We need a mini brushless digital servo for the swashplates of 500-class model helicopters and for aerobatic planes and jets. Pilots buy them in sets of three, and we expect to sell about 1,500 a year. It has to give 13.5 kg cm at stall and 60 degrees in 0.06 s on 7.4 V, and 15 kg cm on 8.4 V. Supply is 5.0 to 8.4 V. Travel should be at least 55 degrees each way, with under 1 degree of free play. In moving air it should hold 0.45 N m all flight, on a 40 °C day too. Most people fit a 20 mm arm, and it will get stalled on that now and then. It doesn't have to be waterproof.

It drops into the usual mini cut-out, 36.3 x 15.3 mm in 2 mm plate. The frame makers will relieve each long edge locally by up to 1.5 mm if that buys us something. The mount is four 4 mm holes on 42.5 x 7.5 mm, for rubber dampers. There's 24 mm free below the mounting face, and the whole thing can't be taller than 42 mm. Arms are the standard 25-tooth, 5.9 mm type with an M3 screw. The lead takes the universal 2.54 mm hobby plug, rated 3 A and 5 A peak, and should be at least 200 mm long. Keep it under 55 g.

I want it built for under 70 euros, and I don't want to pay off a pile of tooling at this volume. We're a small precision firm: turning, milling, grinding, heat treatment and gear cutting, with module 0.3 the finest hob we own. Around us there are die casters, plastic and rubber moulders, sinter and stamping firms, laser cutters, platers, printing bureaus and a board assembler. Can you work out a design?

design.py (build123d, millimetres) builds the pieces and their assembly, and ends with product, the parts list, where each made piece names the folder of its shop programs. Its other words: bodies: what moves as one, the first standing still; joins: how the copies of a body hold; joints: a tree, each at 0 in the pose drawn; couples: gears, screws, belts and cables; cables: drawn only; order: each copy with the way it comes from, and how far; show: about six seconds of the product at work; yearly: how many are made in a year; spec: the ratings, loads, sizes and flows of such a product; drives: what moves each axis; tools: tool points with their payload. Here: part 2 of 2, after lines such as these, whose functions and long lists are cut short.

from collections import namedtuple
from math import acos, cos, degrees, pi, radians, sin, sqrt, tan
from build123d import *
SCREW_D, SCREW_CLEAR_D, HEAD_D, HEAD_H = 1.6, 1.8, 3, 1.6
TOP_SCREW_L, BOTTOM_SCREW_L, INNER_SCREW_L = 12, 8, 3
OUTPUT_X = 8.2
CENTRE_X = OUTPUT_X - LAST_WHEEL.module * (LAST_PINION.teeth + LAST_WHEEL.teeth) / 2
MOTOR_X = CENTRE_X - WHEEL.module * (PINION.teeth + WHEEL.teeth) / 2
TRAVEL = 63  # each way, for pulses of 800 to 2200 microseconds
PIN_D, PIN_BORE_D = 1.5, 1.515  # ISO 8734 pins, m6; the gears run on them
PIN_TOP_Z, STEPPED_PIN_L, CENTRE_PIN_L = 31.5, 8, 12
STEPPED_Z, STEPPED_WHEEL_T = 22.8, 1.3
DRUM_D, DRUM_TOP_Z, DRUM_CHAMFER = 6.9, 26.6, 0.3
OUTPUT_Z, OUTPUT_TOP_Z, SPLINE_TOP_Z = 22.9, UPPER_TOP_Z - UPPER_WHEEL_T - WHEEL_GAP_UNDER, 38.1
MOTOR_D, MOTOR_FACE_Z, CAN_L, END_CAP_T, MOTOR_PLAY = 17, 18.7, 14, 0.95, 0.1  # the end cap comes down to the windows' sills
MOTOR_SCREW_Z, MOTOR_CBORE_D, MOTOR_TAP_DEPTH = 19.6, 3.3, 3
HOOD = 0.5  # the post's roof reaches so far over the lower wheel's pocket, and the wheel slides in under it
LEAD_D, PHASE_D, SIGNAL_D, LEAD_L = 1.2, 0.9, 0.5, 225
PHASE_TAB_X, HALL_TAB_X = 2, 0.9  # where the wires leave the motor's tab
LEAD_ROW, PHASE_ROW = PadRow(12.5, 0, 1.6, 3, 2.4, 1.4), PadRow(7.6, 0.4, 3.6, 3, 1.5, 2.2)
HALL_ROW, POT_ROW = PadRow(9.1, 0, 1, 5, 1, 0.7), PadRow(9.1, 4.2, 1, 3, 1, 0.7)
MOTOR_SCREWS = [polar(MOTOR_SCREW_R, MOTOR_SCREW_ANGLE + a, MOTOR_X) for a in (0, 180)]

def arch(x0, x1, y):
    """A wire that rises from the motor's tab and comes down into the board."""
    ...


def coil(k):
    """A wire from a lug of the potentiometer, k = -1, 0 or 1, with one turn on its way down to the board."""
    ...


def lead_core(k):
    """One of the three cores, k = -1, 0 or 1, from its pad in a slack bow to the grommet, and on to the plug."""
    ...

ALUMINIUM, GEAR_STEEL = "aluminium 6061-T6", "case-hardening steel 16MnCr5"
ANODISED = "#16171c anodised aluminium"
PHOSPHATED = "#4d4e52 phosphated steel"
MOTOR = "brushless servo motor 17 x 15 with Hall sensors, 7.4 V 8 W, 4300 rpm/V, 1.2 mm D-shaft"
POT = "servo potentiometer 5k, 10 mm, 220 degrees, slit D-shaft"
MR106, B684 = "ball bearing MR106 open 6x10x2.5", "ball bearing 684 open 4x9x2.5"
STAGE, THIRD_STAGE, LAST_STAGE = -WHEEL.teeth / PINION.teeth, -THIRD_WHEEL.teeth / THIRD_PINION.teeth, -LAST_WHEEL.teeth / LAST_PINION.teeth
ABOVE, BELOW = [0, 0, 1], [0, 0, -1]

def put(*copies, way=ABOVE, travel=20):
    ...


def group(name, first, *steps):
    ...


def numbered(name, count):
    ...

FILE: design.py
def shaft(name, body, x, z, **more):
    return {"name": name, "type": "hinge", "on": "case", "moves": body, "at": [x, 0, z], "axis": [0, 0, 1], **more}


product = {
    "name": "Mini brushless digital servo, 13.5 kg cm",
    "yearly": 1500,
    "pieces": {
        "Middle case": {"folder": "middle_case", "material": ALUMINIUM, "finish": ANODISED},
        "Top case": {"folder": "top_case", "material": ALUMINIUM, "finish": ANODISED},
        "Bottom cover": {"folder": "bottom_cover", "material": ALUMINIUM, "finish": ANODISED},
        "Output gear": {"folder": "output_gear", "material": GEAR_STEEL, "finish": "steel"},
        "Upper wheel": {"folder": "upper_wheel", "material": GEAR_STEEL, "finish": "steel"},
        "Upper pinion": {"folder": "upper_pinion", "material": GEAR_STEEL, "finish": PHOSPHATED},
        "Stepped wheel": {"folder": "stepped_wheel", "material": GEAR_STEEL, "finish": "steel"},
        "Stepped pinion": {"folder": "stepped_pinion", "material": GEAR_STEEL, "finish": PHOSPHATED},
        "Lower wheel": {"folder": "lower_wheel", "material": GEAR_STEEL, "finish": "steel"},
        "Lower pinion": {"folder": "lower_pinion", "material": GEAR_STEEL, "finish": PHOSPHATED},
        "Motor pinion": {"folder": "motor_pinion", "material": "brass C360", "finish": "brass"},
        "Stop pin": {"folder": "stop_pin", "material": "alloy steel 42CrMo4", "finish": "steel"},
        "Centre pin": {"folder": "centre_pin", "material": "bearing steel 100Cr6", "finish": "steel"},
        "Pin bush": {"folder": "pin_bush", "material": "phosphor bronze", "finish": "bronze"},
        "Deck bush": {"folder": "deck_bush", "material": "phosphor bronze", "finish": "bronze"},
        "Sensor retainer": {"folder": "sensor_retainer", "material": "stainless steel 304", "finish": "stainless steel"},
        "Sensor cushion": {"folder": "sensor_cushion", "material": "silicone", "finish": "grey rubber"},
        "Control board": {"folder": "control_board", "material": "FR4", "finish": "green plastic"},
        "Insulating pad": {"folder": "insulating_pad", "material": "silicone", "finish": "grey rubber"},
        "Grommet": {"folder": "grommet", "material": "rubber NBR", "finish": "black rubber"},
        "Motor": {"bought": MOTOR, "material": "steel", "finish": "stainless steel", "grams": 11.5,
                  "threads": [{"male": False, "d": SCREW_D, "pitch": 0.35, "from": [x - MOTOR_X, y, 0], "to": [x - MOTOR_X, y, -MOTOR_TAP_DEPTH]} for x, y in MOTOR_SCREWS]},
        "Motor end cap": {"bought": MOTOR, "material": "PBT-GF30", "finish": "dark grey plastic", "grams": 0.4},
        "Motor rotor": {"bought": MOTOR, "material": "steel", "finish": "steel", "grams": 3.1},
        "Potentiometer": {"bought": POT, "material": "PBT-GF30", "finish": "black plastic", "grams": 0.5},
        "Potentiometer shaft": {"bought": POT, "material": "acetal (POM)", "finish": "white plastic", "grams": 0.15},
        "Upper bearing inner ring": {"bought": MR106, "material": "bearing steel 100Cr6", "finish": "steel", "grams": 0.27},
        "Upper bearing outer ring": {"bought": MR106, "material": "bearing steel 100Cr6", "finish": "steel", "grams": 0.28},
        "Lower bearing inner ring": {"bought": B684, "material": "bearing steel 100Cr6", "finish": "steel", "grams": 0.3},
        "Lower bearing outer ring": {"bought": B684, "material": "bearing steel 100Cr6", "finish": "steel", "grams": 0.33},
        "Stepped gear pin": {"bought": f"hardened ground dowel pin {PIN_D}x{STEPPED_PIN_L}, ISO 8734, length +0/-0.2", "material": "bearing steel 100Cr6", "finish": "steel", "grams": 0.11},
        "Top screw": {"bought": f"ISO4762 M{SCREW_D}x{TOP_SCREW_L}", "finish": "stainless steel"},
        "Bottom screw": {"bought": f"ISO4762 M{SCREW_D}x{BOTTOM_SCREW_L}", "finish": "stainless steel"},
        "Motor screw": {"bought": f"ISO4762 M{SCREW_D}x{INNER_SCREW_L}"},
        "Retainer screw": {"bought": f"ISO4762 M{SCREW_D}x{INNER_SCREW_L}"},
        "Plug": {"bought": "JR servo plug for DC supply and signal, 3 A and 5 A peak, 3 pins at 2.54, on its 225 mm lead of 22 AWG", "material": "PA6", "finish": "black plastic", "grams": 3},
    },
    "bodies": {
        "case": ["Middle case-1"],
        "output": ["Output gear-1", "Stop pin-1", "Upper bearing inner ring-1", "Lower bearing outer ring-1", "Potentiometer shaft-1"],
        "upper gear": ["Upper wheel-1", "Upper pinion-1"],
        "stepped gear": ["Stepped wheel-1", "Stepped pinion-1"],
        "lower gear": ["Lower wheel-1", "Lower pinion-1"],
        "rotor": ["Motor rotor-1", "Motor pinion-1"],
    },
    # Thread locker, the grease on teeth and pins, the board's conformal coat and the soldered wire ends are not listed
    # The bores of gears and bushes close a little when they are hardened and pressed, and a diamond lap sizes them to their pins afterwards
    "joins": [
        ["Deck bush-1", "Middle case-1", "press"],
        ["Pin bush-1", "Top case-1", "press"],
        ["Pin bush-2", "Top case-1", "press"],
        ["Centre pin-1", "Deck bush-1", "press"],
        ["Stepped gear pin-1", "Middle case-1", "press"],
        ["Motor pinion-1", "Motor rotor-1", "glue"],  # the flat carries the torque; retaining compound keeps the pinion on
        ["Lower pinion-1", "Lower wheel-1", "press"],
        ["Stepped pinion-1", "Stepped wheel-1", "press"],
        ["Upper pinion-1", "Upper wheel-1", "press"],
        ["Lower bearing inner ring-1", "Middle case-1", "press"],
        ["Stop pin-1", "Output gear-1", "glue"],  # retaining compound; the roof of its arc pocket also keeps it in
        ["Insulating pad-1", "Bottom cover-1", "glue"],  # by the pad's own adhesive, which peels for a repair
        ["Control board-1", "Insulating pad-1", "glue"],
    ],
    "joints": [
        shaft("output", "output", OUTPUT_X, OUTPUT_TOP_Z, range=[-TRAVEL, TRAVEL]),
        shaft("upper gear", "upper gear", CENTRE_X, OUTPUT_TOP_Z),
        shaft("stepped gear", "stepped gear", MOTOR_X, DRUM_TOP_Z),
        shaft("lower gear", "lower gear", CENTRE_X, STEPPED_Z),
        shaft("rotor", "rotor", MOTOR_X, MOTOR_FACE_Z),
    ],
    "couples": [
        {"follows": "upper gear", "drive": "output", "ratio": LAST_STAGE, "between": ["Upper pinion-1", "Output gear-1"]},
        {"follows": "stepped gear", "drive": "upper gear", "ratio": THIRD_STAGE, "between": ["Stepped pinion-1", "Upper wheel-1"]},
        {"follows": "lower gear", "drive": "stepped gear", "ratio": STAGE, "between": ["Lower pinion-1", "Stepped wheel-1"]},
        {"follows": "rotor", "drive": "lower gear", "ratio": STAGE, "between": ["Motor pinion-1", "Lower wheel-1"]},
    ],
    # At 8.4 V the motor stalls at 4.7 A and 10.4 mN m: x 190 x 0.75 = 1.47 N m; its 36,100 rpm give 60 degrees in 0.05 s. At 7.4 V: 1.32 N m and 0.06 s.
    "drives": [{"joint": "output", "by": ["Motor-1", "Motor rotor-1"], "rated": 0.53, "peak": 1.47, "speed": 1140, "brake": False}],
    # The load is no weight on the spline, but 13.5 kg cm at stall, 66 N sideways at the end of a 20 mm arm
    "tools": [{"on": "Output gear-1", "at": [OUTPUT_X, 0, SPLINE_TOP_Z], "payload_kg": 6.75}],
    # VBAT: 5.0 to 8.4 V from the receiver, 4.8 A at stall; red and brown cores of the lead to J1, and on to the bridge Q1 to Q6.
    # +3V3: from the regulator U2, 50 mA; feeds the controller U1, the Hall sensors and the potentiometer.
    # Motor: bridge Q1 to Q6, three phase wires from J2. Hall sensors: five wires from J3 to inputs of U1.
    # Potentiometer: three wires from the pads of RV1, its wiper to the ADC of U1. Command pulse: orange core to J1 and U1.
    # Motor current: shunt R13 in the bridge's return, to the ADC of U1. Temperature: thermistor R16 under the motor, to the ADC of U1.
    # There is no brake, fuse or stop button. U1 switches the bridge off without pulses, lowers the current to 1.7 A after 0.6 s above 3 A,
    # and lowers it further from 70 C; its firmware is left out
    "cables": [
        *[{"d": LEAD_D, "finish": f"{colour} plastic", "through": lead_core(k)} for k, colour in zip((-1, 0, 1), ("brown", "red", "orange"))],
        *[{"d": PHASE_D, "finish": f"{colour} plastic", "through": arch(PHASE_TAB_X, PHASE_ROW.x, k * PHASE_ROW.pitch)} for k, colour in zip((-1, 0, 1), ("yellow", "red", "blue"))],
        *[{"d": SIGNAL_D, "finish": f"{colour} plastic", "through": arch(HALL_TAB_X, HALL_ROW.x, k * HALL_ROW.pitch)} for k, colour in zip(range(-2, 3), ("black", "yellow", "green", "blue", "red"))],
        *[{"d": SIGNAL_D, "finish": f"{colour} plastic", "through": coil(k)} for k, colour in zip((-1, 0, 1), ("red", "white", "black"))],
    ],
    "order": [
        {"put": ["Middle case-1"]},
        put("Deck bush-1", "Stepped gear pin-1"),
        put("Potentiometer-1", "Potentiometer shaft-1", way=BELOW, travel=25),
        put("Sensor cushion-1", way=BELOW),
        put("Sensor retainer-1", way=BELOW),
        put(*numbered("Retainer screw", 2), way=BELOW),
        group("motor", ["Motor-1", "Motor end cap-1", "Motor rotor-1"], put("Motor pinion-1")),
        put("@motor", way=BELOW, travel=25),
        put(*numbered("Motor screw", 2)),
        put("Plug-1"),
        # The lead is bonded into its grommet with cyanoacrylate. With the base beside the case, all wires are soldered from above and staked with silicone
        group("base", ["Bottom cover-1"], put("Insulating pad-1"), put("Control board-1"), put("Grommet-1")),
        put("@base", way=BELOW),
        put(*numbered("Bottom screw", 4), way=BELOW),
        group("lower gear", ["Lower wheel-1"], put("Lower pinion-1")),
        {"put": ["@lower gear"], "path": [[HOOD, 0, 0], [0, 0, 20]]},
        put("Centre pin-1"),  # through the lower gear, down to the floor of the bush's seat
        group("stepped gear", ["Stepped wheel-1"], put("Stepped pinion-1")),
        put("@stepped gear"),
        put("Lower bearing inner ring-1", "Lower bearing outer ring-1"),
        group("output", ["Output gear-1"], put("Stop pin-1")),
        put("@output"),  # at neutral, with the sensor's flat set toward the motor
        group("upper gear", ["Upper pinion-1"], put("Upper wheel-1")),
        put("@upper gear"),
        put("Upper bearing inner ring-1", "Upper bearing outer ring-1"),
        group("top", ["Top case-1"], put(*numbered("Pin bush", 2), way=BELOW)),
        put("@top"),
        put(*numbered("Top screw", 4)),
    ],
    "show": [
        {"move": {"output": TRAVEL}, "seconds": 1.2},
        {"move": {"output": -TRAVEL}, "seconds": 2},
        {"move": {"output": 30}, "seconds": 1.2},
        {"move": {"output": -30}, "seconds": 0.8},
        {"move": {"output": 0}, "seconds": 0.8},
    ],
    "spec": {"grams": 49, "volts": 8.4, "loads": [{"joint": "output", "newton_metres": 1.47}]},
}
